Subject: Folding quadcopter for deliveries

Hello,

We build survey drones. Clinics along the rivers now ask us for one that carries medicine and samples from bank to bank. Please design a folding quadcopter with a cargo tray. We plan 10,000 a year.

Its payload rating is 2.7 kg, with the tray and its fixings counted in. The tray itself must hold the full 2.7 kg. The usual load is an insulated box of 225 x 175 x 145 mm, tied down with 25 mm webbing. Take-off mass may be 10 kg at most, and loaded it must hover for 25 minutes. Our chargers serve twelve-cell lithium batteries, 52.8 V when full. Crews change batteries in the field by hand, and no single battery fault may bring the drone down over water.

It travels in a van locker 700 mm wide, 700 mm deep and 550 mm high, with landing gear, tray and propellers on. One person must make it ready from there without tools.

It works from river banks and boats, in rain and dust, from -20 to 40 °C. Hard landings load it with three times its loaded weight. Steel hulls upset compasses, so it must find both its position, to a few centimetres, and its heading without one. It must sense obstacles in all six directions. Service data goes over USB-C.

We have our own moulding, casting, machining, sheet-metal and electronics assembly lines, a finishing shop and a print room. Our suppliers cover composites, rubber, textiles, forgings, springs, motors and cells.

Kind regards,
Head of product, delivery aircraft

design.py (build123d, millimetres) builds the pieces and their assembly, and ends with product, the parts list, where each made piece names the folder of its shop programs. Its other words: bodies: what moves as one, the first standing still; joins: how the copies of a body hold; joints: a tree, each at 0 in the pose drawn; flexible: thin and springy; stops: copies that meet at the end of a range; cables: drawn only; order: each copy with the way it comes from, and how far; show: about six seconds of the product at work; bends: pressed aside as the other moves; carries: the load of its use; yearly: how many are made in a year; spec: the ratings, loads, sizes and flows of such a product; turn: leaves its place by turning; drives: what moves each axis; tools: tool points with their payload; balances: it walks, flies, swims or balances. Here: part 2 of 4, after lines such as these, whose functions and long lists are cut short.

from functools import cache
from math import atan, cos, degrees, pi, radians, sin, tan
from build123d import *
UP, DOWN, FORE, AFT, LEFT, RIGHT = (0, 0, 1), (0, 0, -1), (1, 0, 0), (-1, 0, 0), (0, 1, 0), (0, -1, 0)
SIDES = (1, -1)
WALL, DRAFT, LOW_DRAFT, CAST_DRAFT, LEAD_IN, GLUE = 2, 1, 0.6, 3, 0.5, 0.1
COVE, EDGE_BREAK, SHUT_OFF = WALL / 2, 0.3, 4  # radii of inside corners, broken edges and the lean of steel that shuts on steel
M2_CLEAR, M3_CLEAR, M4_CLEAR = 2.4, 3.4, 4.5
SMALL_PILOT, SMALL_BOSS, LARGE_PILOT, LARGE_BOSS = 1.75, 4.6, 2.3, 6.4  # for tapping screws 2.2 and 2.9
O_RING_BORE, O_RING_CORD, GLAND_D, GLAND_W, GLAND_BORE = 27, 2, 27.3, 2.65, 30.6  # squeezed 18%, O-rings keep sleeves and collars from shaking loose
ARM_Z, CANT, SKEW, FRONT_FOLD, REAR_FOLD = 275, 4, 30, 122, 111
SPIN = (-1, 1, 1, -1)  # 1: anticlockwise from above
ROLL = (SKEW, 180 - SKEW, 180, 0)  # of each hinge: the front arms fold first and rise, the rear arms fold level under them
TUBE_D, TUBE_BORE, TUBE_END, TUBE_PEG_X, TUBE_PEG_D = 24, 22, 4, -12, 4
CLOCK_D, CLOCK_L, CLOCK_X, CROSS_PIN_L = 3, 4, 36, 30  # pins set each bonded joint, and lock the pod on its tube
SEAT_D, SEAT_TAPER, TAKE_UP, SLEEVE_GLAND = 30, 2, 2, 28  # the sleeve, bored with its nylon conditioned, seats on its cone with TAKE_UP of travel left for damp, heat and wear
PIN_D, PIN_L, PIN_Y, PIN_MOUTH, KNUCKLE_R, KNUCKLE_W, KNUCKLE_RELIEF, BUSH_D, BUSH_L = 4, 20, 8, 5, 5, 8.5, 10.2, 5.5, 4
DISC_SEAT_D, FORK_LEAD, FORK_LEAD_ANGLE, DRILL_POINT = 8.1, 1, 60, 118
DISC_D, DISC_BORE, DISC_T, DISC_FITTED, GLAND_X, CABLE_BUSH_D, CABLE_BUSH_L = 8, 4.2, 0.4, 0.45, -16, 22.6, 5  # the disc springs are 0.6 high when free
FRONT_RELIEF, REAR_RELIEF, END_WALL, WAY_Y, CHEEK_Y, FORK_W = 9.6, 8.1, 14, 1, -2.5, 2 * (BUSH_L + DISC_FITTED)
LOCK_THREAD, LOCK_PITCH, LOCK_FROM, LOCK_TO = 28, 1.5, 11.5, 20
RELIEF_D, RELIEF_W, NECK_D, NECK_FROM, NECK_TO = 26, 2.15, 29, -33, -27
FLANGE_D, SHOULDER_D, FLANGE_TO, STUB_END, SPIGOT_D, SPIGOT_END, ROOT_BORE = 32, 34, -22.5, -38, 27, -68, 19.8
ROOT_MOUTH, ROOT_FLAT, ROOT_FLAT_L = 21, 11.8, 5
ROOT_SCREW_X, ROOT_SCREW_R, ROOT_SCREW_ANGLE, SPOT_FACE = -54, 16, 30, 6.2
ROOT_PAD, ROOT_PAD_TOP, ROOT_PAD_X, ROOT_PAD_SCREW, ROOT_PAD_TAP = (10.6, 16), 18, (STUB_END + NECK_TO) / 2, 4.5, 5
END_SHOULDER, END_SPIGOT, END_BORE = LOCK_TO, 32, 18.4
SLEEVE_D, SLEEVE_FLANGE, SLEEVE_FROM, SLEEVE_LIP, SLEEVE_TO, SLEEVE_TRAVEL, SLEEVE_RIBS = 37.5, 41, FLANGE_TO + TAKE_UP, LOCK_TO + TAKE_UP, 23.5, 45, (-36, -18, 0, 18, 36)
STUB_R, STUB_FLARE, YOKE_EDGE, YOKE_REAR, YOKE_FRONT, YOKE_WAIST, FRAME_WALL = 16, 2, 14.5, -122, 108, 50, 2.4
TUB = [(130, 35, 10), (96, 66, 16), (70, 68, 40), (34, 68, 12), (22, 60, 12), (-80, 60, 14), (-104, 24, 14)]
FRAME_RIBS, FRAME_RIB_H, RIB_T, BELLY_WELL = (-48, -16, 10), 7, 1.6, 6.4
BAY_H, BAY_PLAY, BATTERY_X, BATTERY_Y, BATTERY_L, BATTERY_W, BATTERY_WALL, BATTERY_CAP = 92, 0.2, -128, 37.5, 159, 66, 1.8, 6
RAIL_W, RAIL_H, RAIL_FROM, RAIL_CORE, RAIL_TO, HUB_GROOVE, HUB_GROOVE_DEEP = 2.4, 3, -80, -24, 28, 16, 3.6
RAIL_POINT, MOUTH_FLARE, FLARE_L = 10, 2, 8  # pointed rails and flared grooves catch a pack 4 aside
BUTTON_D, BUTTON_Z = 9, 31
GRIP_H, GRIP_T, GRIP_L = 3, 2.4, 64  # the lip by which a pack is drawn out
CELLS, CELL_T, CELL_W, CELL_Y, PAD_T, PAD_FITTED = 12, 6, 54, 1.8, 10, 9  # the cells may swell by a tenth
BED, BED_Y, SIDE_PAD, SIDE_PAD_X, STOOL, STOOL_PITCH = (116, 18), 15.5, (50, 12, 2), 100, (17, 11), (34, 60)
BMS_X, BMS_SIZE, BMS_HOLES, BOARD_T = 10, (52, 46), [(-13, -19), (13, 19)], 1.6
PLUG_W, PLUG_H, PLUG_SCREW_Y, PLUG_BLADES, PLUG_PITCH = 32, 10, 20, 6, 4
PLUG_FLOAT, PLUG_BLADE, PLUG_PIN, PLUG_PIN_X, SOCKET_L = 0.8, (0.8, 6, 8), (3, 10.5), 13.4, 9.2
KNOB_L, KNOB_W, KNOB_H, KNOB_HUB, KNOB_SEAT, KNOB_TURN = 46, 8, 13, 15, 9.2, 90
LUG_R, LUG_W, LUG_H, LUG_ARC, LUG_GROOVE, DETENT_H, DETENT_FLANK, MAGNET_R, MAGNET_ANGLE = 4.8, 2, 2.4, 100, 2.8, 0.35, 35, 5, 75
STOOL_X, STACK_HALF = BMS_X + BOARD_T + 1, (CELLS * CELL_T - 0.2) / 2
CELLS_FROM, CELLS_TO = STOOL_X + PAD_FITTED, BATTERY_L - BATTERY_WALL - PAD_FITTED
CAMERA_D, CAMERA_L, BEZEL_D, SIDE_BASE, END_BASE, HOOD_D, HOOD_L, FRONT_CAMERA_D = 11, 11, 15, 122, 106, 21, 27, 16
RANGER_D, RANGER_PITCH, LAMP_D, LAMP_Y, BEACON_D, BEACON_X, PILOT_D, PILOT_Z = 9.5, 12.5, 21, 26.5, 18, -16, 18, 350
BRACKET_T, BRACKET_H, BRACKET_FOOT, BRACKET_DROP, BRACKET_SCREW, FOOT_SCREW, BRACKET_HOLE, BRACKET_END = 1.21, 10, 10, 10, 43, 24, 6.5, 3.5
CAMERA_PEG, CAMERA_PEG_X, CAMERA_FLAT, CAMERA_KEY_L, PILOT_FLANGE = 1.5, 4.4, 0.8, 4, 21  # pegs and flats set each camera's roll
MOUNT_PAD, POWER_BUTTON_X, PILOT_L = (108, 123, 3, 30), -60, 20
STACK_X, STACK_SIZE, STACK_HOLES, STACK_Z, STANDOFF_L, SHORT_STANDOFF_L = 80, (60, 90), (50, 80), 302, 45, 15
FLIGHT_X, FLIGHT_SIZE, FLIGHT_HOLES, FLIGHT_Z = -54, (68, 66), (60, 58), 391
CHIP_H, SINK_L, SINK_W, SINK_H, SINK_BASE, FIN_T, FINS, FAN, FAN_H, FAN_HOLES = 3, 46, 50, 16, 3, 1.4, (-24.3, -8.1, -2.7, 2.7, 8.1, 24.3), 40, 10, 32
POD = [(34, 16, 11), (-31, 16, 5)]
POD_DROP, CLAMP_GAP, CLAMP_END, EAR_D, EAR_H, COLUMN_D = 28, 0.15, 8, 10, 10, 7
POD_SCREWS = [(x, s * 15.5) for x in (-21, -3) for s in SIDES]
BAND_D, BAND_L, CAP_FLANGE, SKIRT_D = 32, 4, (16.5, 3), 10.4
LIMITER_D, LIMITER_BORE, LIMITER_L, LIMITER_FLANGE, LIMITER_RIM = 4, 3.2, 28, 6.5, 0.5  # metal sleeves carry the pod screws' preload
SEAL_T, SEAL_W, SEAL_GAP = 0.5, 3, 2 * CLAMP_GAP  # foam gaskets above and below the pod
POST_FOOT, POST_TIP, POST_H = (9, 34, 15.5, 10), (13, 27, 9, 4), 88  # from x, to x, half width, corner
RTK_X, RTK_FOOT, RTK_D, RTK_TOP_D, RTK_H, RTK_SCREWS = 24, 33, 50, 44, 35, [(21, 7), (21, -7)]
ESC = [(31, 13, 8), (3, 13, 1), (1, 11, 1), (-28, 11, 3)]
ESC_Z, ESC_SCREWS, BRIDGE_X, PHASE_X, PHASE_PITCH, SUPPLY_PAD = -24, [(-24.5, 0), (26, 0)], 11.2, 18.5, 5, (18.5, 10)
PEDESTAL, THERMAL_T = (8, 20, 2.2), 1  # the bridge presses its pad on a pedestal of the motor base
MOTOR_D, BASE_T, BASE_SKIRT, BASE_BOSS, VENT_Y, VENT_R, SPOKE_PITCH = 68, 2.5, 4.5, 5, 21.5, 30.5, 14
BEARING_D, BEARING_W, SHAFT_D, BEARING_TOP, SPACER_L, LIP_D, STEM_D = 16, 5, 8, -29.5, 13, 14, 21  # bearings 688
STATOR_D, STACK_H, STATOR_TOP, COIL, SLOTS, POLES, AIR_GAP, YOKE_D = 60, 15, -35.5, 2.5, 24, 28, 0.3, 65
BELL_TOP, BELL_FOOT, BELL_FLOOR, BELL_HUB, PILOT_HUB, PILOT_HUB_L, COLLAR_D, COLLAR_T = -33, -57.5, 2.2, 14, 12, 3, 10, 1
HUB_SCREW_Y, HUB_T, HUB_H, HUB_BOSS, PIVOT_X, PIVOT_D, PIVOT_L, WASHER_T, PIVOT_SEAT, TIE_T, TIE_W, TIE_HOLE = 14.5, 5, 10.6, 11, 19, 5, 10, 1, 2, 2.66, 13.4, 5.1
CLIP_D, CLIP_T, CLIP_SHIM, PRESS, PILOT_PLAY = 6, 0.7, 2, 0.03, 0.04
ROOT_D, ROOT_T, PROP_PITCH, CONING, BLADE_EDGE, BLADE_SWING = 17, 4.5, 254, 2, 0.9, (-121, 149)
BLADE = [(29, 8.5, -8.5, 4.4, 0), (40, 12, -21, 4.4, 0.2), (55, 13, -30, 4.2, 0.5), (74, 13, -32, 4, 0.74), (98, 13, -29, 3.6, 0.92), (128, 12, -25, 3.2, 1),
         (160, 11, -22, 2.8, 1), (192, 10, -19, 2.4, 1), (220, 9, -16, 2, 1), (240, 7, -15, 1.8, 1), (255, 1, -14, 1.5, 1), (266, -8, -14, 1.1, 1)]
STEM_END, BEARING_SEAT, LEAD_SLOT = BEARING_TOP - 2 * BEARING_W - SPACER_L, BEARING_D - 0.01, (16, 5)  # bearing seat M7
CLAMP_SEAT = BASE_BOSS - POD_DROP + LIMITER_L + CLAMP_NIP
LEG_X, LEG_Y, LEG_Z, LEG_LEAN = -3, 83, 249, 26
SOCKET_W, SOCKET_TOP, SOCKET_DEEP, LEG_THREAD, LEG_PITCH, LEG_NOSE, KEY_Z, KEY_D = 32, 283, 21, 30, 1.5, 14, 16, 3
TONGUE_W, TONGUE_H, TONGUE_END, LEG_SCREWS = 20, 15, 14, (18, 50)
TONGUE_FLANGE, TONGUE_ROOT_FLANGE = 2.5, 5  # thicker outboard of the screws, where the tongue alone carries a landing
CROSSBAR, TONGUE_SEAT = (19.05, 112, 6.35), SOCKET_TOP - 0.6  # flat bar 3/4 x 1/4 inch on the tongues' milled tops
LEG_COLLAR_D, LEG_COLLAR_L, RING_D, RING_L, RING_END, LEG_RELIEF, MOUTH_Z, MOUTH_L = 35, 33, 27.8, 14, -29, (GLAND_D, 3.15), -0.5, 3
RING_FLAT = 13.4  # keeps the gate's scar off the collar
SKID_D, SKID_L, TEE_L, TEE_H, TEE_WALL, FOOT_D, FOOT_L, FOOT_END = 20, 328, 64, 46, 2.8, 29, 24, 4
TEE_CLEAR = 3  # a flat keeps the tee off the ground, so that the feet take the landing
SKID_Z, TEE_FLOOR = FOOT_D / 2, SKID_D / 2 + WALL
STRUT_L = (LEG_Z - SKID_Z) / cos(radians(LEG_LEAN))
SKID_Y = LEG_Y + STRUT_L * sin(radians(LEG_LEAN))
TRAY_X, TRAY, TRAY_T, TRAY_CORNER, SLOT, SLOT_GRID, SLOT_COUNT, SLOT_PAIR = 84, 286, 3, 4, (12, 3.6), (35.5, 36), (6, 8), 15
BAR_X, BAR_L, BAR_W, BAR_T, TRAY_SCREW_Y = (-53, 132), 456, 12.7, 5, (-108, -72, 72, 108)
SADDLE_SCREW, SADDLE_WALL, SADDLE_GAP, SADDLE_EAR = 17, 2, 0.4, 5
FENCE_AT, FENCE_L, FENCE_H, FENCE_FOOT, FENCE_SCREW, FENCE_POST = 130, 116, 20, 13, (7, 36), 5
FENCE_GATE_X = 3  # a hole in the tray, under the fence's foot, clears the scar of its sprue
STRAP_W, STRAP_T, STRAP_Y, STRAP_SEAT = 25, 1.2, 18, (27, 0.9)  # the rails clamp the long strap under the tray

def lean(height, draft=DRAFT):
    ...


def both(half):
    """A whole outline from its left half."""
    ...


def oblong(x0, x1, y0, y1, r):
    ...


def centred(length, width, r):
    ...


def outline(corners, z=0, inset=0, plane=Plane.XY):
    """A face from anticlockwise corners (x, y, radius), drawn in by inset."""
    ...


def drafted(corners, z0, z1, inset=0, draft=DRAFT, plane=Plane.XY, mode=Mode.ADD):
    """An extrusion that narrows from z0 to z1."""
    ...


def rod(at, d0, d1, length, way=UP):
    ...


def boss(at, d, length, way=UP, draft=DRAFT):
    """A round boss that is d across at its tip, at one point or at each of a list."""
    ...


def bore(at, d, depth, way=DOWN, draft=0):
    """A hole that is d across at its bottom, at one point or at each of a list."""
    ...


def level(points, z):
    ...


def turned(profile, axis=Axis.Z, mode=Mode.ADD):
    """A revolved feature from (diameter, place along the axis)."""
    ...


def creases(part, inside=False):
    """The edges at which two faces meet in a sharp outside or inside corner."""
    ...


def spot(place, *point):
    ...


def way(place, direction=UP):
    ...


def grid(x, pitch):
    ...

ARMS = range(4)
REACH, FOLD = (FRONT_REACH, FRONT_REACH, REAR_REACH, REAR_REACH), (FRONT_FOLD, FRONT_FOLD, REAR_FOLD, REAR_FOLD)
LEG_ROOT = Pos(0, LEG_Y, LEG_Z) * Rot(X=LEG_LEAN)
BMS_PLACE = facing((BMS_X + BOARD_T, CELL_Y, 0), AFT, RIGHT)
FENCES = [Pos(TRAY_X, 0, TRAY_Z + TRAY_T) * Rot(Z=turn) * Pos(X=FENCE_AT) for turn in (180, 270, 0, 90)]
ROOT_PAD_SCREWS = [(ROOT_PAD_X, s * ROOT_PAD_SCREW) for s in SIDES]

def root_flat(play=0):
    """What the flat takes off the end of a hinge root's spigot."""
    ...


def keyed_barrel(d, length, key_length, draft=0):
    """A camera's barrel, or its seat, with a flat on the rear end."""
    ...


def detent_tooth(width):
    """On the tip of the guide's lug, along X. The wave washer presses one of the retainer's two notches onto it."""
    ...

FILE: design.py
def make_retainer():
    with BuildPart() as knob:
        drafted(centred(KNOB_L, KNOB_W, 3), 0, KNOB_H - 2)
        fillet(knob.edges().group_by(Axis.Z)[-1], 1.5)
        add(rod((0, 0, 0), KNOB_HUB, KNOB_HUB - 1, KNOB_H))
        for s in SIDES:
            drafted(centred(13, KNOB_W - 2 * WALL, 1), 0, KNOB_H - 2 - WALL, plane=Plane((s * 14.5, 0, 0)), mode=Mode.SUBTRACT)
        bore(spot(Rot(Z=MAGNET_ANGLE), MAGNET_R, 0, 0), 3 + GLUE, 2, UP)
        bore((0, 0, KNOB_H), 10.6, KNOB_H - KNOB_SEAT, draft=DRAFT)
        bore((0, 0, 0), PIVOT_D + 0.1, KNOB_H, UP, LOW_DRAFT)
        with BuildSketch():  # the guide's lug ends the quarter turn in this groove
            with BuildLine():
                path = CenterArc((0, 0), LUG_R, 271 - LUG_ARC / 2 - KNOB_TURN, LUG_ARC + KNOB_TURN - 2)
            SlotArc(path, LUG_W + 0.3)
        extrude(amount=LUG_GROOVE, mode=Mode.SUBTRACT)
        add([Rot(Z=270 - turn) * detent_tooth(LUG_W) for turn in (0, KNOB_TURN)], mode=Mode.SUBTRACT)
    return knob.part


def heat_sink_section():
    """Base and fins; the two thick fins take the screws."""
    fins = sorted([*[(y, FIN_T) for y in FINS], *[(s * FAN_HOLES / 2, 6) for s in SIDES]], reverse=True)
    comb = [p for y, t in fins for p in ((y + t / 2, SINK_BASE, 0.6), (y + t / 2, SINK_H, 0.4), (y - t / 2, SINK_H, 0.4), (y - t / 2, SINK_BASE, 0.6))]
    return [(-SINK_W / 2, 0, 0.4), (SINK_W / 2, 0, 0.4), *comb[1:-1]]


def make_heat_sink():
    with BuildPart() as sink:
        extrude(outline(heat_sink_section(), plane=Plane.YZ), amount=SINK_L / 2, both=True)
        for x, y in grid(0, (FAN_HOLES, FAN_HOLES)):
            bore((x, y, SINK_H), 3, SINK_H)
    return sink.part


def board(corners, *holes):
    """holes: pairs of places and diameter, for screws and for wires."""
    with BuildPart() as bare:
        extrude(outline(corners), amount=BOARD_T)
        for places, d in holes:
            bore(level(places, BOARD_T), d, BOARD_T)
    return bare.part


def make_power_board():
    packs, arms = [(x, s * y) for x, y in BATTERY_PADS for s in SIDES], [(x, s * y) for x in ARM_PAD_X for y in ARM_PAD_Y for s in SIDES]
    return board(centred(*STACK_SIZE, 4), (grid(0, STACK_HOLES), 3.2), (packs, 4.5), (arms, 1.8))  # for XT60 and XT30 connectors


def make_flight_board():
    return board(centred(*FLIGHT_SIZE, 3), (grid(0, FLIGHT_HOLES), M2_CLEAR))


def make_battery_board():
    return board(centred(*BMS_SIZE, 3), (BMS_HOLES, M2_CLEAR), (BMS_PADS.values(), 3))


def make_motor_board():
    wires = [*[(PHASE_X, k * PHASE_PITCH) for k in (-1, 0, 1)], *[(SUPPLY_PAD[0], s * SUPPLY_PAD[1]) for s in SIDES]]
    legs = [(x + BULK[0], y) for x, y in grid(0, (BULK_PITCH, 2 * BULK[1]))]
    return board(both(ESC), (ESC_SCREWS, 2.2), (wires, 2.15), (legs, 0.8))


# Battery

def battery_section(flare=0):
    """Across the pack: a groove for a rail above and below, and one for the retainer's hub on the inner side."""
    y, z, rail, hub = BATTERY_W / 2, BAY_H / 2 - BAY_PLAY, RAIL_W / 2 + BAY_PLAY + flare, HUB_GROOVE / 2
    return both([(y, z, 5), (rail, z, 0), (rail, z - RAIL_H, 0), (-rail, z - RAIL_H, 0), (-rail, z, 0), (-y, z, 5), (-y, hub, 0), (HUB_GROOVE_DEEP - y, hub - 2, COVE)])


def case_body(inset=0):
    stations = ((BATTERY_CAP, 0), (BATTERY_L - FLARE_L, 0), (BATTERY_L - inset, MOUTH_FLARE * (1 - inset / FLARE_L)))
    with BuildPart() as body:
        loft([outline(battery_section(flare), x, inset + lean(x - BATTERY_CAP, LOW_DRAFT), Plane.YZ) for x, flare in stations], ruled=True)
    return body.part


def make_battery_case():
    with BuildPart() as room:
        add(case_body(BATTERY_WALL))
        fillet(creases(room.part).filter_by_position(Axis.X, BATTERY_CAP + 1, BATTERY_L), BATTERY_WALL / 2)
    with BuildPart() as case:
        add(case_body())
        add(room.part, mode=Mode.SUBTRACT)
        drafted(centred(PLUG_W, PLUG_H, 1), BATTERY_L, BATTERY_L - WALL, -GLUE, 0, Plane.YZ, Mode.SUBTRACT)
    return case.part


def make_battery_cap():
    with BuildPart() as cap:
        loft([outline(battery_section(), x, inset, Plane.YZ) for x, inset in ((BATTERY_CAP, 0), (0.8, 0.1), (0, 0.8))], ruled=True)
        drafted(battery_section(), BATTERY_CAP, WALL, BATTERY_WALL, plane=Plane.YZ, mode=Mode.SUBTRACT)
        for y, z in grid(0, (BATTERY_W / 2, BAY_H - 2 * (BAY_PLAY + BATTERY_WALL) - 3.4)):  # tongues locate the case; the bead that melts in welding is left off
            drafted(centred(1.4, 3, 0), WALL, BATTERY_CAP + 3, plane=Plane((0, y, z), x_dir=LEFT, z_dir=FORE))
            drafted(centred(1.4, 5, 0), WALL, BATTERY_CAP, plane=Plane((0, y, z), x_dir=LEFT, z_dir=FORE))
        for x, y in BMS_HOLES:
            tip = spot(BMS_PLACE, x, y, BOARD_T)
            boss((WALL, tip.Y, tip.Z), SMALL_BOSS, BMS_X - WALL, FORE)
            bore(tip, SMALL_PILOT, BMS_X - WALL, AFT)
        for y, z in grid(CELL_Y, STOOL_PITCH):  # hollow stools carry the rear cell pad clear of the board
            plane = Plane((0, y, z), x_dir=LEFT, z_dir=FORE)
            drafted(centred(*STOOL, 2.5), WALL, STOOL_X, draft=LOW_DRAFT, plane=plane)
            drafted(centred(*STOOL, 2.5), STOOL_X, WALL, 1.3, LOW_DRAFT, plane, Mode.SUBTRACT)
        drafted(oblong(BATTERY_W / 2 - 1, BATTERY_W / 2 + GRIP_H, -GRIP_L / 2, GRIP_L / 2, 1), BATTERY_CAP, BATTERY_CAP - GRIP_T, plane=Plane.YZ)
        bore((0, 0, BUTTON_Z), BUTTON_D + 2 * GLUE, WALL, FORE)
    return cap.part


def cell_pad_outline():
    y, z, slot = CELL_W / 2, CELLS * CELL_T / 2, 22
    return both([(y, z, 3), (-y, z, 3), (-y, slot, 2), (y - 9, slot, 3)])


def make_cell_pad():
    with BuildPart() as pad:
        extrude(outline(cell_pad_outline()), amount=PAD_T)
    return pad.part


def make_cell_bed():
    """Squeezed between the cells and the case, on each side of a groove's ridge."""
    with BuildPart() as bed:
        extrude(outline(centred(*BED, 2)), amount=PAD_T)
    return bed.part


def make_cell_side_pad():
    with BuildPart() as pad:
        extrude(outline(centred(*SIDE_PAD[:2], 2)), amount=SIDE_PAD[2])
    return pad.part


# Folding joint

def seat(x):
    """The diameter of the cone, on both halves of the hinge, on which the sleeve's bore seats."""
    return SEAT_D - 2 * x * tan(radians(SEAT_TAPER))


def knuckle_room(side, fold):
    """Seen along the pin: the face that stops the open arm, the knuckle, and the slant that stops the folded arm. Side -1 is the root's."""
    slant, top, far = tan(radians(fold / 2)), KNUCKLE_R + 0.2, 80
    with BuildPart() as room:
        with BuildSketch():
            corners = [(0, -SEAT_D), (far, -SEAT_D), (far, SEAT_D), ((SEAT_D - PIN_Y) * slant, SEAT_D), (top * slant, PIN_Y + top), (0, PIN_Y + KNUCKLE_R)]
            Polygon(*[(side * x, y) for x, y in corners][::side], align=None)
            with Locations((0, PIN_Y)):
                Circle(KNUCKLE_R)
        extrude(amount=SEAT_D, both=True)
    return room.part


def cable_way(side, mouth, d):
    """The cored bore; beside the knuckle it narrows to a D. In the root it reaches on into the fork's cheeks, and its mouth is widened for the cable bush."""
    deep = END_WALL if side > 0 else PIN_D
    with BuildPart() as core:
        add(rod((mouth + side, 0, 0), d, d - 2 * lean(mouth), abs(mouth) + 2, (-side, 0, 0)))
        wall = [(-2, WAY_Y - 0.6, 0), (deep, WAY_Y, 1.5), (deep, d, 0), (-2, d, 0)]
        extrude(outline([(side * x, y, r) for x, y, r in wall][::side]), amount=d, both=True, mode=Mode.SUBTRACT)
        if side < 0:
            drafted(oblong(WAY_Y, d, -FORK_W / 2 - RIB_T, FORK_W / 2 + RIB_T, 1), 0, WALL - END_WALL, draft=1.5, plane=Plane.YZ, mode=Mode.SUBTRACT)
            boss((mouth - 1, 0, 0), ROOT_MOUTH, CABLE_BUSH_L + 1, FORE)
    return core.part


def root_profile():
    return [(SPIGOT_D - 2 * LEAD_IN, SPIGOT_END), (SPIGOT_D, SPIGOT_END + LEAD_IN), (SPIGOT_D, STUB_END), (FLANGE_D, STUB_END), (FLANGE_D, NECK_TO),
            (SHOULDER_D, NECK_TO), (SHOULDER_D, FLANGE_TO), (seat(FLANGE_TO), FLANGE_TO), (seat(KNUCKLE_R + 1), KNUCKLE_R + 1)]


def groove(d, x0, x1):
    turned([(d, x0), (SLEEVE_D, x0), (SLEEVE_D, x1), (d, x1)], Axis.X, Mode.SUBTRACT)


def fork_point():
    """The tip of the V whose flanks lead the disc springs into the fork."""
    return KNUCKLE_R - FORK_LEAD - FORK_W / 2 / tan(radians(FORK_LEAD_ANGLE / 2))


def root_holes(skew):
    """The ways in which the tapped holes point, for a root that serves a left and a right arm."""
    return [way(Rot(X=angle)) for angle in sorted({turn + a * skew + b * ROOT_SCREW_ANGLE for turn in (0, 180) for a in SIDES for b in SIDES})]


def hinge_root(fold, skew, relief):
    with BuildPart() as part:
        turned([(0, SPIGOT_END), *root_profile(), (0, KNUCKLE_R + 1)], Axis.X)
        groove(SLEEVE_GLAND, GLAND_X, GLAND_X - GLAND_W)
        add(root_flat(), mode=Mode.SUBTRACT)
        add(knuckle_room(-1, fold), mode=Mode.INTERSECT)
        add(cable_way(-1, SPIGOT_END, ROOT_BORE), mode=Mode.SUBTRACT)
        extrude(outline(oblong(-relief, relief, CHEEK_Y, SEAT_D, 0)), amount=FORK_W / 2, both=True, mode=Mode.SUBTRACT)
        mouth = [(KNUCKLE_R + 1, s * lean(KNUCKLE_R + 1 - fork_point(), FORK_LEAD_ANGLE / 2), 0) for s in (-1, 1)]
        extrude(outline([(fork_point(), 0, 0), *mouth], -PIN_Y, plane=Plane.XZ), amount=KNUCKLE_R, both=True, mode=Mode.SUBTRACT)
        bore((0, PIN_Y, SEAT_D / 2), PIN_D - PRESS, SEAT_D)
        bore((0, PIN_Y, PIN_L / 2), PIN_MOUTH, SEAT_D, UP)  # guides the pin, which is pressed in level with its floor
        add(rod((0, PIN_Y, PIN_L / 2), PIN_MOUTH, PIN_MOUTH - 2, lean(1, 90 - DRILL_POINT / 2), DOWN), mode=Mode.SUBTRACT)
        add([rod((ROOT_SCREW_X, 0, 0), 3, 3, SPIGOT_D / 2, out).translate(out * 5) for out in root_holes(skew)], mode=Mode.SUBTRACT)
    return part.part


def make_front_hinge_root():
    with BuildPart() as part:
        add(hinge_root(FRONT_FOLD, SKEW, FRONT_RELIEF))
        groove(NECK_D, NECK_FROM, NECK_TO)
    return part.part


def make_rear_hinge_root():
    with BuildPart() as part:
        add(hinge_root(REAR_FOLD, 0, REAR_RELIEF))
        for s in SIDES:  # on both sides, for a left and a right arm
            for d, depth in ((2, ROOT_PAD_TAP), (1.6, ROOT_PAD_TAP + 1)):
                bore(level(ROOT_PAD_SCREWS, s * FLANGE_D / 2), d, depth, (0, 0, -s))
    return part.part


def make_root_pad():
    """The screwed pad on top of a rear hinge root."""
    with BuildPart() as pad:
        drafted(centred(*ROOT_PAD, 1.5), FLANGE_D / 2 - 3, ROOT_PAD_TOP, draft=3, plane=Plane((ROOT_PAD_X, 0, 0)))
        fillet(pad.edges().group_by(Axis.Z)[-1], 0.6)
        bore((STUB_END, 0, 0), FLANGE_D, NECK_TO - STUB_END, FORE)
        bore(level(ROOT_PAD_SCREWS, ROOT_PAD_TOP), M2_CLEAR, 4, draft=DRAFT)
    return pad.part


def end_profile():
    spigot, tip, start = TUBE_BORE - 2 * GLUE, END_SHOULDER + END_SPIGOT, LOCK_FROM + RELIEF_W
    return [(seat(-KNUCKLE_R - 1), -KNUCKLE_R - 1), (seat(LOCK_FROM), LOCK_FROM), (RELIEF_D, LOCK_FROM), (RELIEF_D, start), (LOCK_THREAD, start), (LOCK_THREAD, LOCK_TO - 1),
            (RELIEF_D, LOCK_TO), (spigot, END_SHOULDER), (spigot, tip - LEAD_IN), (spigot - 2 * LEAD_IN, tip)]


def clock_holes(fold):
    """The ways in which the pin holes of an arm end point, for its left and its right arm. They set the rotor's cant."""
    return [way(Rot(X=SPIN[k] * CANT - ROLL[k]), DOWN) for k in ARMS if FOLD[k] == fold]


def arm_end(fold):
    tip = END_SHOULDER + END_SPIGOT
    with BuildPart() as end:
        turned([(0, -KNUCKLE_R - 1), *end_profile(), (0, tip)], Axis.X)
        add(knuckle_room(1, fold), mode=Mode.INTERSECT)
        add(cable_way(1, tip, END_BORE), mode=Mode.SUBTRACT)
        for s in SIDES:
            drafted(oblong(-KNUCKLE_RELIEF, KNUCKLE_RELIEF, CHEEK_Y, SEAT_D, 0), s * KNUCKLE_W / 2, s * SEAT_D, draft=0, mode=Mode.SUBTRACT)
            bore((0, PIN_Y, s * BUSH_L), DISC_SEAT_D, 1, (0, 0, s))
        bore((0, PIN_Y, SEAT_D / 2), BUSH_D, SEAT_D)
        for out in clock_holes(fold):
            bore((CLOCK_X, 0, 0), CLOCK_D, TUBE_D / 2, out)
    return end.part


def make_front_arm_end():
    return arm_end(FRONT_FOLD)


def make_rear_arm_end():
    return arm_end(REAR_FOLD)


def bush_moulding():
    """Squeezed into a root or a tube, it closes the bore and grips the leads."""
    with BuildPart() as bush:
        turned([(0, 0), (CABLE_BUSH_D - 2, 0), (CABLE_BUSH_D, 1.5), (CABLE_BUSH_D, CABLE_BUSH_L - 1.5), (CABLE_BUSH_D - 2, CABLE_BUSH_L), (0, CABLE_BUSH_L)], Axis.X)
        for lane, d in zip(LANES, LEAD_D):
            bore((0, *lane), d, CABLE_BUSH_L, FORE)
    return bush.part


def make_cable_bush():
    """A slit to each hole lets a lead in sideways, with its plugs on; the squeeze shuts the slits."""
    with BuildPart() as bush:
        add(bush_moulding())
        for y, z in LANES:
            with Locations(Plane((0, y, z), x_dir=(0, y, z) if z else LEFT, z_dir=FORE)):
                Box(CABLE_BUSH_D, SLIT, CABLE_BUSH_L, align=(Align.MIN, Align.CENTER, Align.MIN), mode=Mode.SUBTRACT)
    return bush.part

def sleeve_moulding(bottom, mouth, stock=0):
    """The thread draws the sleeve's cone onto both halves of the hinge. bottom, mouth: the diameters at the ends of the thread."""
    nose, lip, cone_end = SLEEVE_D - 2 * lean(SLEEVE_TO - SLEEVE_FROM), TUBE_D + 0.5, LOCK_FROM + TAKE_UP
    with BuildPart() as sleeve:
        turned([(seat(SLEEVE_FROM) + 1.2, SLEEVE_FROM), (SLEEVE_FLANGE, SLEEVE_FROM), (SLEEVE_FLANGE - 0.2, SLEEVE_FROM + 3), (SLEEVE_D, SLEEVE_FROM + 4), (nose, SLEEVE_TO - 3),
                (nose - 5, SLEEVE_TO), (lip, SLEEVE_TO), (lip + 0.1, SLEEVE_LIP), (bottom, SLEEVE_LIP), (mouth, cone_end + LEAD_IN + (LOCK_THREAD - mouth) / 4),
                *[(seat(x) - 2 * stock, x) for x in (cone_end, SLEEVE_FROM + LEAD_IN)]], Axis.X)
        for angle in [side + rib for side in (90, 270) for rib in SLEEVE_RIBS]:  # two fields of grip ribs
            start, end = spot(Rot(X=angle), SLEEVE_FROM + 2, 0, SLEEVE_D / 2 - 0.2), spot(Rot(X=angle), SLEEVE_TO - 4, 0, nose / 2 - 0.2)
            boss(start, 2, (end - start).length, end - start, LOW_DRAFT)
    return sleeve.part


def make_lock_sleeve():
    return sleeve_moulding(LOCK_THREAD, LOCK_THREAD)


# Pod

def cross_pin_seat():
    bore((TUBE_PEG_X, -TUBE_D, 0), KEY_D, 2 * TUBE_D, LEFT)


def make_pod():
    back, top, foot = POD[1][0], -CLAMP_GAP, BASE_BOSS - POD_DROP
    with BuildPart() as room:
        drafted(both(POD), -POD_DROP, 0, WALL)
        drafted(oblong(back - 1, CLAMP_END, -TUBE_D, TUBE_D, 0), 1, -7, mode=Mode.SUBTRACT)
        bore((CLAMP_END - 0.3, 0, 0), TUBE_D + 2 * WALL, CLAMP_END - back, AFT)
        bore(level(POD_SCREWS, top), COLUMN_D, top - foot, draft=LOW_DRAFT)
    with BuildPart() as pod:
        drafted(both(POD), -POD_DROP, top)
        boss(level(POD_SCREWS, foot), COLUMN_D, top - foot, draft=LOW_DRAFT)
        boss(level(POD_SCREWS, -POD_DROP), SKIRT_D, BASE_BOSS + 1.5, draft=CAST_DRAFT)
        add(room.part, mode=Mode.SUBTRACT)
        split(bisect_by=Plane.XY.offset(SEAL_GAP - POD_DROP))
        bore(level(POD_SCREWS, -POD_DROP), COLUMN_D + 0.2, BASE_BOSS, UP, CAST_DRAFT)  # the motor base's bosses locate the pod and set the gasket's squeeze
        bore(level(POD_SCREWS, 0), LIMITER_D, POD_DROP, draft=LOW_DRAFT)
        bore((CLAMP_END + 1, 0, 0), TUBE_D, CLAMP_END - back + 2, AFT)
        cross_pin_seat()
        boss((TUBE_PEG_X, 0, -TUBE_D / 2 - 1), TUBE_PEG_D - 2 * GLUE, 2, draft=0)  # the pod fits only below the tube
        bore((POD[0][0], 0, top), 2.6, 2 * WALL, AFT)  # way for the lamp's lead, sealed by the lamp's adhesive
    return pod.part


def make_cap_gasket():
    """Round the pod's open top; both ends lie against the tube."""
    with BuildPart() as gasket:
        extrude(outline(both([POD[0], (0, POD[0][1], 0)]), inset=lean(POD_DROP)), amount=SEAL_T)
        extrude(outline(both([POD[0], (POD[1][0], POD[0][1], 0)]), inset=POD[0][1] - TUBE_D / 2), amount=SEAL_T, mode=Mode.SUBTRACT)
    return gasket.part


def make_pod_gasket():
    with BuildPart() as gasket:
        with BuildSketch():
            add(outline(both(POD)))
            with Locations(POD_SCREWS):
                Circle(SKIRT_D / 2 + 0.3)
                Circle(COLUMN_D / 2 + 0.3, mode=Mode.SUBTRACT)
            add(outline(both(POD), inset=SEAL_W), mode=Mode.SUBTRACT)
        extrude(amount=SEAL_T)
    return gasket.part


def post_section(z, inset=0):
    x0, x1, y, r = (a + (b - a) * z / POST_H for a, b in zip(POST_FOOT, POST_TIP))
    return outline(both([(x1, y, r), (x0, y, 4)]), z, inset)


def clamp_cap(height):
    """The upper half of the tube clamp, with a hollow antenna post."""
    back, wall = POD[1][0], 1.6
    with BuildPart() as cap:
        loft([post_section(CLAMP_GAP), post_section(height)], ruled=True)
        chamfer(cap.edges().group_by(Axis.Z)[-1], 0.8)
        boss((back, 0, 0), TUBE_D + 5, POST_FOOT[0] + 4 - back, FORE, 0)
        turned([(0, back), (BAND_D, back), (BAND_D, back + BAND_L - 1), (TUBE_D, back + BAND_L), (0, back + BAND_L)], Axis.X)
        drafted(oblong(back + 2, POST_FOOT[0] + 4, -CAP_FLANGE[0], CAP_FLANGE[0], 1), 0, CAP_FLANGE[1])
        split(bisect_by=Plane.XY.offset(CLAMP_GAP))
        split(bisect_by=Plane((back + 0.2, 0, 0), z_dir=(1, 0, -lean(1))))
        for x, y in POD_SCREWS:
            boss((x, y, CLAMP_GAP), EAR_D, EAR_H)
            bore((x, y, TUBE_D), LIMITER_FLANGE + 0.3, TUBE_D - CLAMP_SEAT, draft=DRAFT)
            bore((x, y, CLAMP_SEAT), LIMITER_D + 0.2, CLAMP_SEAT)
        cross_pin_seat()
        loft([post_section(0, wall), post_section(height - WALL, wall)], ruled=True, mode=Mode.SUBTRACT)
        bore((back - 1, 0, 0), TUBE_D, POST_FOOT[0] + 6 - back, FORE)
    return cap.part


def make_antenna_cap():
    return clamp_cap(POST_H)


def make_rtk_post():
    with BuildPart() as post:
        add(clamp_cap(RTK_FOOT))
        for x, y in RTK_SCREWS:
            boss((x, y, RTK_FOOT - WALL), SMALL_BOSS, 4, DOWN)
            bore((x, y, RTK_FOOT), SMALL_PILOT, 8)
        bore((RTK_X, 0, RTK_FOOT), 4, WALL)
    return post.part


def make_rtk_base():
    inner = RTK_D - 2 * WALL - 0.6
    with BuildPart() as base:
        turned([(4, 0), (RTK_D - 2, 0), (RTK_D, WALL), (inner, WALL), (inner - 0.6, WALL + 3), (inner - 4, WALL + 3), (inner - 4.4, WALL), (4, WALL)])
        for x, y in RTK_SCREWS:
            bore((x - RTK_X, y, WALL), M2_CLEAR, WALL)
    return base.part


def make_rtk_dome():
    with BuildPart() as dome:
        add(rod((0, 0, WALL), RTK_D, RTK_TOP_D, RTK_H - WALL))
        fillet(dome.edges().group_by(Axis.Z)[-1], 3)
        offset(amount=-WALL, openings=dome.faces().sort_by(Axis.Z)[0])
    return dome.part


# Motor and propeller

def motor_base_casting(stock=0):
    top, under, skirt = -POD_DROP, -POD_DROP - BASE_T, -POD_DROP - BASE_SKIRT
    stem = STEM_D + 2 * stock
    with BuildPart() as base:
        turned([(LIP_D, top), (MOTOR_D - 1.4, top), (MOTOR_D - 0.3, top - 0.6), (MOTOR_D, skirt), (MOTOR_D - 4, skirt), (MOTOR_D - 5, under), (STEM_D + 5, under),
                (STEM_D + 3, STATOR_TOP - stock), (stem + 2 * stock, STATOR_TOP - stock), (stem, STEM_END - stock), (LIP_D + 1.2, STEM_END - stock)])
        with BuildSketch(Plane.XY.offset(top)) as vents:
            Circle(VENT_R)
            Rectangle(MOTOR_D, 2 * VENT_Y, mode=Mode.SUBTRACT)
            with GridLocations(SPOKE_PITCH, 0, 2, 1):
                Rectangle(WALL, MOTOR_D, mode=Mode.SUBTRACT)
            fillet(vents.vertices(), 1.2)
            with Locations((PHASE_X, 0)):
                SlotOverall(*LEAD_SLOT, rotation=90)
        extrude(amount=-BASE_T, taper=-CAST_DRAFT, mode=Mode.SUBTRACT)
        for x, y in POD_SCREWS:
            boss((x, y, top), COLUMN_D, BASE_BOSS, draft=CAST_DRAFT)
        drafted(centred(*PEDESTAL[:2], 1), top, top + PEDESTAL[2], draft=CAST_DRAFT, plane=Plane((BRIDGE_X, 0, 0)))
        for x, y in ESC_SCREWS:
            boss((x, y, top), SMALL_BOSS, ESC_Z - top, draft=CAST_DRAFT)
    return base.part


def make_motor_base():
    with BuildPart() as base:
        add(motor_base_casting())
        bore((0, 0, STEM_END), BEARING_SEAT, BEARING_TOP - STEM_END, UP)
        chamfer(base.edges().group_by(Axis.Z)[0], 0.3)
        for places, d in ((POD_SCREWS, 3), (ESC_SCREWS, 2)):
            for x, y in places:
                bore((x, y, BASE_BOSS - POD_DROP), d, BASE_BOSS + BASE_T)
    return base.part


def bell_casting(stock=0):
    floor, ledge, hub = BELL_FOOT + BELL_FLOOR, STATOR_TOP - STACK_H - 1 + stock, STEM_END - COLLAR_T + stock
    foot, tip = BELL_FOOT - stock, BELL_FOOT - PILOT_HUB_L - stock
    with BuildPart() as bell:
        turned([(0, tip), (PILOT_HUB - PILOT_PLAY + 2 * stock, tip), (PILOT_HUB - PILOT_PLAY + 3 * stock, foot), (MOTOR_D - 3 + 2 * stock, foot), (MOTOR_D + 2 * stock, foot + 1.5),
                (MOTOR_D + 4 * stock, BELL_TOP + stock), (YOKE_D - stock, BELL_TOP + stock), (YOKE_D - 4 * stock, ledge), (YOKE_D - 2, ledge), (YOKE_D - 3, floor),
                (BELL_HUB + 2, floor), (BELL_HUB, STEM_END - COLLAR_T), *([(BELL_HUB - stock, hub)] if stock else []), (0, hub)])
        with BuildSketch(Plane.XY.offset(floor)):
            with PolarLocations(24, 6):
                SlotOverall(13, 9, rotation=90)  # cooling windows
        extrude(amount=-BELL_FLOOR - stock, mode=Mode.SUBTRACT)
        for s in SIDES:
            boss((0, s * HUB_SCREW_Y, floor), 6, 3, draft=CAST_DRAFT)
    return bell.part


def make_motor_bell():
    with BuildPart() as bell:
        add(bell_casting())
        for end in (0, -1):
            chamfer(bell.edges().group_by(Axis.Z)[end], EDGE_BREAK)
        bore((0, 0, BELL_TOP), SHAFT_D - PRESS, POD_DROP)
        for s in SIDES:
            bore((0, s * HUB_SCREW_Y, BELL_FOOT), 3, 6, UP)
    return bell.part


def shaft_profile():
    groove, foot = BEARING_TOP + CLIP_SHIM, BELL_FOOT - PILOT_HUB_L
    top, collar = groove + 2.5, STEM_END - COLLAR_T
    return [(SHAFT_D - 1, top), (SHAFT_D, top - LEAD_IN), (SHAFT_D, groove + CLIP_T + 0.1), (CLIP_D, groove + CLIP_T + 0.1), (CLIP_D, groove), (SHAFT_D, groove),
            (SHAFT_D, STEM_END), (COLLAR_D, STEM_END), (COLLAR_D, collar), (SHAFT_D, collar), (SHAFT_D, foot + LEAD_IN), (SHAFT_D - 1, foot)]


def make_motor_shaft():
    profile = shaft_profile()
    with BuildPart() as shaft:
        turned([(0, profile[0][1]), *profile, (0, profile[-1][1])])
    return shaft.part


def hub_casting():
    with BuildPart() as hub:
        drafted(both([(PIVOT_X + 7, 5, 5), (4, HUB_SCREW_Y + 5, 4), (-4, HUB_SCREW_Y + 5, 4), (-PIVOT_X - 7, 5, 5)]), 0, -HUB_T, draft=CAST_DRAFT)
        for s in SIDES:
            boss((s * PIVOT_X, 0, -HUB_T), HUB_BOSS - 1, HUB_H - HUB_T, DOWN, CAST_DRAFT)
            bore((s * PIVOT_X, 0, -HUB_H), 2.2, HUB_H, UP, 1.5)  # cored
    return hub.part


def make_propeller_hub():
    with BuildPart() as hub:
        add(hub_casting())
        bore((0, 0, 0), PILOT_HUB, HUB_T)
        for s in SIDES:
            bore((s * PIVOT_X, 0, 0), 4, HUB_H)
            bore((s * PIVOT_X, 0, -HUB_H), PIVOT_D, PIVOT_SEAT, UP)  # this seat and the tie plate take the blade's pull off the screw's neck
            bore((0, s * HUB_SCREW_Y, 0), M3_CLEAR, HUB_T)
    return hub.part


def make_tie_plate():
    with BuildPart() as plate:
        with BuildSketch():
            SlotCenterToCenter(2 * PIVOT_X, TIE_W)
            with GridLocations(2 * PIVOT_X, 0, 2, 1):
                Circle(TIE_HOLE / 2, mode=Mode.SUBTRACT)
        extrude(amount=TIE_T)
    return plate.part


def blade_point(row, along, lift, hand):
    """A point of a blade's section: along runs from 0 at the leading edge to 1, lift from -1 (under side) to 1."""
    r, lead, trail, thick, share = row
    pitch = share * atan(PROP_PITCH / (2 * pi * r))
    form = 2.6 * along ** 0.5 * (1 - along)
    y = lead + (trail - lead) * along
    camber = 0.16 * share * (lead - trail) * along * (1 - along)
    return Vector(r - PIVOT_X, hand * y, lean(r - BLADE[0][0], CONING) + y * tan(pitch) + camber + lift * (BLADE_EDGE + (thick - BLADE_EDGE) * form) / 2)


def blade(hand):
    sections = []
    for row in BLADE:
        upper, lower = ([blade_point(row, along, lift, hand) for along in (0, 0.1, 0.33, 0.65, 1)] for lift in SIDES)
        skins = [Edge.make_spline(points, parameters=list(range(5))) for points in (upper, lower[::-1])]
        sections.append(Face(Wire([skins[0], Edge.make_line(upper[-1], lower[-1]), skins[1], Edge.make_line(lower[0], upper[0])])))
    with BuildPart() as wing:
        loft(sections)
        for s in SIDES:
            drafted(both([(BLADE[0][0] - PIVOT_X + 1, ROOT_D / 2 + 1, 2), (-ROOT_D / 2, ROOT_D / 2, 8)]), 0, s * ROOT_T / 2)
        bore((0, 0, ROOT_T), PIVOT_D + 0.2, 2 * ROOT_T)
    return wing.part


def make_anticlockwise_blade():
    return blade(1)


def make_clockwise_blade():
    return blade(-1)


# Legs

def socket_casting(stock=0):
    """The head stands along the strut; its tongue reaches level into the chassis."""
    upright = Plane(LEG_ROOT.inverse() * Plane.YZ.location)
    half, flank, low = SOCKET_W / 2, TUB[4][1] + 0.5, SOCKET_TOP - TONGUE_H
    with BuildPart() as limits:
        for s in SIDES:
            drafted(oblong(flank, 2 * LEG_Y, LEG_Z - SOCKET_W, SOCKET_TOP, 0), 0, s * SOCKET_W, draft=1.5, plane=upright)
    with BuildPart() as socket:
        extrude(outline([(half, 0.5 - half, 8), (half, half - 0.5, 8), (0, half, 0), (-half, half - 0.5, 8), (-half, 0.5 - half, 8), (0, -half, 0)], -2 * stock), amount=2 * SOCKET_W)
        for s in SIDES if stock else ():
            split(bisect_by=Plane((0, 0, -2 * stock + 0.1), z_dir=(s * lean(1, 1.5), 0, 1)))
        add(limits.part, mode=Mode.INTERSECT)
        for s in SIDES:
            drafted(oblong(TONGUE_END, flank + 8, low, SOCKET_TOP, 2), 0, s * TONGUE_W / 2, draft=1.5, plane=upright)
            for y0, y1, flange in ((LEG_SCREWS[0] + 3.6, LEG_SCREWS[1] - 3.6, TONGUE_FLANGE), (LEG_SCREWS[1] + 3.6, flank - 1, TONGUE_ROOT_FLANGE)):
                drafted(oblong(y0, y1, low + flange, SOCKET_TOP - flange, 2), s * TONGUE_W / 2, s * FRAME_WALL / 2, draft=2, plane=upright, mode=Mode.SUBTRACT)
        boss((0, 0, 0), LEG_THREAD + 2 * stock, LEG_NOSE + stock, DOWN, 0)
        bore((0, 0, -LEG_NOSE - stock), TUBE_D - 1.8, LEG_NOSE + SOCKET_DEEP, UP, DRAFT)
        bore((0, 0, SOCKET_DEEP - 1), 19, 10.5, UP, CAST_DRAFT)
    return socket.part


def make_leg_socket():
    with BuildPart() as socket:
        add(socket_casting())
        bore((0, 0, -LEG_NOSE), TUBE_D + GLUE, LEG_NOSE + SOCKET_DEEP, UP)
        chamfer(socket.edges().group_by(Axis.Z)[0], LEAD_IN)
        turned([(LEG_RELIEF[0], 0), (SOCKET_W, 0), (SOCKET_W, -LEG_RELIEF[1]), (LEG_RELIEF[0], -LEG_RELIEF[1])], mode=Mode.SUBTRACT)  # thread relief, and the O-ring's groove
        split(bisect_by=Plane(LEG_ROOT.inverse() * Pos(Z=TONGUE_SEAT)), keep=Keep.BOTTOM)
        add([LEG_ROOT.inverse() * rod((0, y, SOCKET_TOP), 4, 4, TONGUE_H, DOWN) for y in LEG_SCREWS], mode=Mode.SUBTRACT)
        bore((SOCKET_W, 0, KEY_Z), KEY_D - PRESS, 2 * SOCKET_W, AFT)
    return socket.part


def make_leg_crossbar():
    """Joins the two sockets, so that a landing doesn't bend the frame."""
    with BuildPart() as bar:
        extrude(outline(centred(*CROSSBAR[:2], 0)), amount=CROSSBAR[2])
        bore([(0, s * y, 0) for s in SIDES for y in LEG_SCREWS], M4_CLEAR, CROSSBAR[2], UP)
    return bar.part


def collar_moulding(thread):
    with BuildPart() as collar:
        turned([(LEG_COLLAR_D, MOUTH_Z), (LEG_COLLAR_D - 1, 6 - LEG_COLLAR_L), (LEG_COLLAR_D - 2.6, 5.5 - LEG_COLLAR_L), (LEG_COLLAR_D - 2.8, 1 - LEG_COLLAR_L),
                (LEG_COLLAR_D - 5, -LEG_COLLAR_L), (TUBE_D + 0.4, -LEG_COLLAR_L),
                (TUBE_D + 0.6, RING_END), (RING_D + 0.3, RING_END), (RING_D + 0.8, MOUTH_Z - MOUTH_L), (GLAND_BORE - 0.1, MOUTH_Z - MOUTH_L), (GLAND_BORE, MOUTH_Z - 0.4), (GLAND_BORE + 0.8, MOUTH_Z)])
        if thread:
            bore((0, 0, 0), thread, LEG_NOSE + 1)
    return collar.part


def make_leg_collar():
    return collar_moulding(LEG_THREAD)


def ring_moulding():
    with BuildPart() as ring:
        turned([(TUBE_D + 0.4, 0), (RING_D, 0), (RING_D - 0.4, RING_L), (TUBE_D + GLUE, RING_L)])
        split(bisect_by=Plane((0, RING_FLAT, 0), z_dir=(0, 1, lean(1))), keep=Keep.BOTTOM)
    return ring.part


def make_strut_ring():
    with BuildPart() as ring:
        add(ring_moulding())
        bore((0, 0, RING_L / 2), CLOCK_D, RING_D, FORE)
    return ring.part


def make_tee():
    """Origin on the skid's axis."""
    with BuildPart() as tee:
        for direction in (FORE, AFT):
            boss((0, 0, 0), SKID_D + 2 * TEE_WALL - 1, TEE_L / 2, direction, 0.5)
        add(rod((0, 0, 0), SKID_D + 4, TUBE_D + 2 * TEE_WALL, SKID_D / 2 + 1))
        boss((0, 0, SKID_D / 2 + 1), TUBE_D + 2 * TEE_WALL, TEE_H - SKID_D / 2 - 1, draft=0)
        web = [(TEE_L / 2 - 3, SKID_D / 2 + 1, 0), (TUBE_D / 2 + 1, TEE_H - 10, 0)]
        extrude(outline([*web, *[(-x, z, r) for x, z, r in web[::-1]]], plane=Plane.XZ), amount=1.5, both=True)
        fillet(creases(tee.part, inside=True), TEE_WALL / 2)
        for direction, s in ((AFT, 1), (FORE, -1)):
            bore((s * TEE_L / 2, 0, 0), SKID_D + GLUE, TEE_L / 2, direction, 0.5)
        bore((0, 0, TEE_H), TUBE_D + GLUE, TEE_H - TEE_FLOOR, draft=0.5)
        drafted(centred(TUBE_D + 1, KEY_D, 0), TEE_FLOOR, TEE_FLOOR + 4, draft=0.5)  # two lugs in the strut's slots set the skid fore and aft
        bore((0, 0, TEE_H), TUBE_BORE - 1, TEE_H - TEE_FLOOR, draft=0.5)
        add(rod((0, 0, TEE_FLOOR), TUBE_BORE - 1, SKID_D - 3, SKID_D / 2, DOWN), mode=Mode.SUBTRACT)
        split(bisect_by=Plane(Rot(X=-LEG_LEAN) * Pos(Z=TEE_CLEAR - SKID_Z)))
    return tee.part


def make_foot():
    with BuildPart() as foot:
        Cylinder(FOOT_D / 2, FOOT_L, align=(Align.CENTER, Align.CENTER, Align.MAX))
        fillet(foot.edges().group_by(Axis.Z)[-1], 4)
        bore((0, 0, -FOOT_L), SKID_D - 0.8, FOOT_L - FOOT_END, UP)
    return foot.part


# Cargo tray

TRAY_SCREWS = [(x, y) for x in BAR_X for y in TRAY_SCREW_Y]
FENCE_SCREWS = [fence * Pos(FENCE_SCREW[0], s * FENCE_SCREW[1], WALL) for fence in FENCES for s in SIDES]
FENCE_GATES = [fence * Pos(X=FENCE_GATE_X) for fence in FENCES]
BAR_HOLES = sorted([*TRAY_SCREW_Y, *[s * y for s in SIDES for y in (FENCE_SCREW[1], SKID_Y - SADDLE_SCREW, SKID_Y + SADDLE_SCREW)]])
TRAY_HOLES = [(x - TRAY_X, y) for x, y in [*TRAY_SCREWS, *[(p.position.X, p.position.Y) for p in FENCE_SCREWS + FENCE_GATES]]]


def make_tray():
    with BuildPart() as tray:
        with BuildSketch():
            RectangleRounded(TRAY, TRAY, TRAY_CORNER)
            with GridLocations(*SLOT_GRID, *SLOT_COUNT):
                with GridLocations(0, SLOT_PAIR, 1, 2):
                    SlotOverall(*SLOT, mode=Mode.SUBTRACT)
            with Locations(TRAY_HOLES):
                Circle(M3_CLEAR / 2, mode=Mode.SUBTRACT)
        extrude(amount=TRAY_T)
    return tray.part


def make_tray_rail():
    with BuildPart() as bar:
        extrude(outline(centred(BAR_W, BAR_L, 0)), amount=BAR_T)
        chamfer(bar.edges().filter_by(Plane.XY), EDGE_BREAK)
        for y in BAR_HOLES:
            bore((0, y, BAR_T), 3, BAR_T)
        with Locations((0, STRAP_Y, BAR_T)):
            Box(BAR_W, STRAP_SEAT[0], 2 * STRAP_SEAT[1], mode=Mode.SUBTRACT)
    return bar.part


def make_saddle():
    """Draws the skid up against a rail; origin on the skid's axis."""
    r, top = SKID_D / 2, SKID_D / 2 - SADDLE_GAP
    outer, ear = r + SADDLE_WALL, SADDLE_SCREW + 5
    with BuildPart() as saddle:
        with BuildSketch(Plane.YZ):
            Circle(outer)
            Polygon((outer, 0), (outer + 0.2, top - SADDLE_EAR), (ear, top - SADDLE_EAR), (ear, top), (-ear, top), (-ear, top - SADDLE_EAR), (-outer - 0.2, top - SADDLE_EAR), (-outer, 0), align=None)
            Circle(r, mode=Mode.SUBTRACT)
            Polygon((r, 0), (r + 0.3, outer), (-r - 0.3, outer), (-r, 0), align=None, mode=Mode.SUBTRACT)
        extrude(amount=BAR_W, both=True)
        drafted(centred(BAR_W, 2 * ear - 1, 3), top, -outer - 1, mode=Mode.INTERSECT)
        for s in SIDES:
            bore((0, s * SADDLE_SCREW, top), M3_CLEAR, SADDLE_EAR)
    return saddle.part


def make_fence():
    with BuildPart() as room:
        drafted(oblong(WALL, 2 * FENCE_FOOT, WALL - FENCE_L / 2, FENCE_L / 2 - WALL, 1.5), FENCE_H, WALL, draft=LOW_DRAFT)
        fillet(room.edges().group_by(Axis.Z)[0], COVE)
    with BuildPart() as fence:
        drafted(oblong(0, FENCE_FOOT, -FENCE_L / 2, FENCE_L / 2, 1), 0, FENCE_H, draft=LOW_DRAFT)
        add(room.part, mode=Mode.SUBTRACT)
        split(bisect_by=Plane((2 * WALL, 0, FENCE_H), z_dir=(3, 0, 2)), keep=Keep.BOTTOM)  # the ends are gussets
        for s in SIDES:
            boss((WALL, s * (FENCE_L / 2 - WALL), 0), FENCE_POST, FENCE_H + 1, draft=LOW_DRAFT)
            bore((FENCE_SCREW[0], s * FENCE_SCREW[1], WALL), M3_CLEAR, WALL)
    return fence.part


# Bought parts

def ring(outside, inside, length):
    with BuildPart() as part:
        turned([(inside, 0), (outside, 0), (outside, length), (inside, length)])
    return part.part


def dowel(d, length):
    with BuildPart() as part:
        Cylinder(d / 2, length, align=(Align.CENTER, Align.CENTER, Align.MIN))
        chamfer(part.edges().filter_by(GeomType.CIRCLE), 0.1 * min(d, length))
    return part.part


def slab(length, width, height, r=0.5):
    with BuildPart() as part:
        extrude(outline(centred(length, width, r)), amount=height)
    return part.part


def screw(kind, d, length):
    head = {"cap": [(1.83 * d, 0), (1.83 * d, 0.9 * d), (1.66 * d, d)], "button": [(1.9 * d, 0), (1.9 * d, 0.1 * d), (1.5 * d, 0.38 * d), (0.9 * d, 0.55 * d)],
            "pan": [(2 * d, 0), (2 * d, 0.4 * d), (1.2 * d, 0.8 * d)], "tapping": [(1.9 * d, 0), (1.9 * d, 0.48 * d), (1.25 * d, 0.83 * d)], "sunk": [(2.24 * d, 0)]}[kind]
    point = [(0.2 * d, -length), (d, 0.8 * d - length)] if kind == "tapping" else [(0.8 * d, -length), (d, 0.1 * d - length)]
    top = head[-1][1]
    with BuildPart() as part:
        turned([(0, -length), *point, (d, -0.62 * d if kind == "sunk" else 0), *head, (0, top)])
        with BuildSketch(Plane.XY.offset(top)):
            if kind in ("pan", "tapping"):
                Rectangle(d, d / 4)
                Rectangle(d / 4, d)
            else:
                RegularPolygon((0.83 if kind == "cap" else 0.66) * d / 2, 6, major_radius=False)
        extrude(amount=-0.4 * d, mode=Mode.SUBTRACT)
    return part.part


def shoulder_screw(length):
    with BuildPart() as part:
        turned([(0, -8), (3.2, -8), (4, -7.6), (4, -2), (3, -2), (3, 0), (PIVOT_D, 0), (PIVOT_D, length), (9, length), (9, length + 3.6), (8.2, length + 4), (0, length + 4)])
        with BuildSketch(Plane.XY.offset(length + 4)):
            RegularPolygon(1.25, 6, major_radius=False)
        extrude(amount=-2, mode=Mode.SUBTRACT)
    return part.part


def make_hinge_spring():
    with BuildPart() as disc:
        turned([(DISC_BORE, DISC_FITTED - DISC_T), (DISC_D, 0), (DISC_D, DISC_T), (DISC_BORE, DISC_FITTED)])
    return disc.part


def make_pod_sleeve():
    with BuildPart() as sleeve:
        turned([(LIMITER_BORE, -LIMITER_L), (LIMITER_D, -LIMITER_L), (LIMITER_D, 0), (LIMITER_FLANGE, 0), (LIMITER_FLANGE, LIMITER_RIM), (LIMITER_BORE, LIMITER_RIM)])
    return sleeve.part


def o_ring(inside):
    with BuildPart() as part:
        Torus((inside + O_RING_CORD) / 2, O_RING_CORD / 2)
    return part.part


def hexagon(height, stud=0):
    """An M3 lock nut or, with a stud, a standoff."""
    with BuildPart() as part:
        with BuildSketch():
            RegularPolygon(2.75, 6, major_radius=False)
        extrude(amount=height)
        bore((0, 0, height), 3, min(height, 8))
        if stud:
            boss((0, 0, 0), 3, stud, DOWN, 0)
    return part.part


def make_shaft_clip():
    with BuildPart() as clip:
        with BuildSketch():
            Circle(CLIP_D)
            Circle(CLIP_D / 2, mode=Mode.SUBTRACT)
            Rectangle(CLIP_D, CLIP_D - 0.8, align=(Align.MIN, Align.CENTER), mode=Mode.SUBTRACT)
        extrude(amount=CLIP_T)
    return clip.part


def make_stator():
    with BuildPart() as stator:
        with BuildSketch(Plane.XY.offset(STATOR_TOP)):
            Circle(STATOR_D / 2)
            Circle(STEM_D / 2 + 0.02, mode=Mode.SUBTRACT)
            with PolarLocations(STATOR_D / 2, SLOTS, 180 / SLOTS):
                Rectangle(20, 1.6, mode=Mode.SUBTRACT)
            with PolarLocations(14.5, 6, 30):
                Circle(2.2, mode=Mode.SUBTRACT)
        extrude(amount=-STACK_H)
        with Locations((0, 0, STATOR_TOP - STACK_H / 2)):
            with PolarLocations(STATOR_D / 2 - 5.6, SLOTS):
                Box(8.4, 4.8, STACK_H + 2 * COIL)  # the coils
    return stator.part


def make_magnet_ring():
    with BuildPart() as rotor:
        with BuildSketch(Plane.XY.offset(STATOR_TOP + 1)):
            Circle(YOKE_D / 2 - 0.02)
            Circle(STATOR_D / 2 + AIR_GAP, mode=Mode.SUBTRACT)
            with PolarLocations(STATOR_D / 2, POLES):
                Rectangle(3, 1.2, mode=Mode.SUBTRACT)  # between the magnets
        extrude(amount=-STACK_H - 2)
    return rotor.part


def arm_tube(reach):
    with BuildPart() as part:
        turned([(TUBE_BORE, END_SHOULDER - reach), (TUBE_D, END_SHOULDER - reach), (TUBE_D, TUBE_END), (TUBE_BORE, TUBE_END)], Axis.X)
        bore((TUBE_PEG_X, 0, 0), TUBE_PEG_D, TUBE_D)
        bore((CLOCK_X - reach, 0, 0), CLOCK_D, TUBE_D)
        cross_pin_seat()
    return part.part


def make_strut():
    foot = TEE_FLOOR - STRUT_L
    with BuildPart() as strut:
        turned([(TUBE_BORE, foot), (TUBE_D, foot), (TUBE_D, SOCKET_DEEP), (TUBE_BORE, SOCKET_DEEP)])
        with BuildSketch(Plane.YZ):
            with Locations((0, SOCKET_DEEP), (0, foot)):
                SlotCenterToCenter(2 * (SOCKET_DEEP - KEY_Z), KEY_D + GLUE, rotation=90)  # for the socket's cross pin and the tee's lugs
        extrude(amount=TUBE_D, both=True, mode=Mode.SUBTRACT)
        bore((0, 0, RING_END + RING_L / 2), CLOCK_D, TUBE_D, FORE)
    return strut.part


def camera(d, length):
    with BuildPart() as part:
        turned([(0, -length), (d, -length), (d, -0.3), (d - 0.6, 0), (d - 2, 0), (0.55 * d, -1.4), (0.3 * d, -0.8), (0, -0.6)])
    return part.part


def make_vision_camera():
    with BuildPart() as part:
        add(camera(CAMERA_D, CAMERA_L))
        boss((0, 0, -0.7), CAMERA_D + 2 * GLUE, 1, DOWN, 0)  # its sealing ring, as squeezed
        boss((-CAMERA_PEG_X, 0, -CAMERA_L), CAMERA_PEG - PILOT_PLAY, BRACKET_T, DOWN, 0)
        bore((0, 0, -CAMERA_L), 2, 4.5, UP)
    return part.part


def make_front_camera():
    with BuildPart() as part:
        add(camera(FRONT_CAMERA_D, CAMERA_L))
        add(keyed_barrel(FRONT_CAMERA_D, CAMERA_L, CAMERA_KEY_L), mode=Mode.INTERSECT)
    return part.part


def make_pilot_camera():
    with BuildPart() as part:
        add(camera(PILOT_FLANGE, WALL))
        add(Pos(Z=-WALL) * keyed_barrel(PILOT_D, PILOT_L - WALL, PILOT_L - WALL))
    return part.part


def make_ranger():
    with BuildPart() as ranger:
        drafted(centred(2 * RANGER_PITCH, RANGER_D + 1, 2), -4, -8, draft=0)
        for s in SIDES:
            boss((s * RANGER_PITCH / 2, 0, -4), RANGER_D, 4, draft=0)
    return ranger.part


def lamp(d, proud, depth):
    """A round lens with a flange behind the wall."""
    with BuildPart() as part:
        turned([(0, -depth - 3), (d + 2, -depth - 3), (d + 2, -depth), (d, -depth), (d, proud), (0, proud)])
        fillet(part.edges().group_by(Axis.Z)[-1], 0.6 + 0.6 * proud)
    return part.part


def make_arm_lamp():
    face, slope = POD[0][0] - lean(POD_DROP), (POST_FOOT[1] - POST_TIP[1]) / POST_H
    with BuildPart() as part:
        side = [(face + lean(24), -24, 0), (face + 3, -22, 0), (face + 3, 0, 0), (face + 2, 16, 0), (POST_FOOT[1] - 18 * slope, 18, 0), (POST_FOOT[1], 0, 0), (face, 0, 0)]
        extrude(outline(side, plane=Plane.XZ), amount=4, both=True)
    return part.part


def make_cell_stack():
    with BuildPart() as stack:
        with BuildSketch(Plane.YZ.offset(CELLS_FROM)):
            with Locations((CELL_Y, 0)):
                with GridLocations(0, CELL_T, 1, CELLS):
                    RectangleRounded(CELL_W, CELL_T - 0.2, 1.5)
                Rectangle(CELL_W - 4, (CELLS - 1) * CELL_T)  # tape and heater foil between the cells
        extrude(amount=CELLS_TO - CELLS_FROM)
    return stack.part


def plug_poles():
    return [Plane(((n - (PLUG_BLADES - 1) / 2) * PLUG_PITCH, 0, 0)) for n in range(PLUG_BLADES)]


def make_battery_socket():
    slot, guide = centred(PLUG_BLADE[0], PLUG_BLADE[1] + 1, 0), PLUG_PIN[0] + 0.4
    with BuildPart() as socket:
        drafted(centred(PLUG_W, PLUG_H, 1), 0, -SOCKET_L, draft=0)
        drafted(centred(PLUG_W + 4, PLUG_H + 4, 1), -BATTERY_WALL, -BATTERY_WALL - 2, draft=0)
        for pole in plug_poles():
            drafted(slot, 0, -7, draft=0, plane=pole, mode=Mode.SUBTRACT)
            drafted(slot, 0, -1, -0.5, 30, pole, Mode.SUBTRACT)
        for s in SIDES:
            bore((s * PLUG_PIN_X, 0, 0), guide, SOCKET_L - 0.6)
            bore((s * PLUG_PIN_X, 0, 0), guide, LEAD_IN, draft=45)
    return socket.part
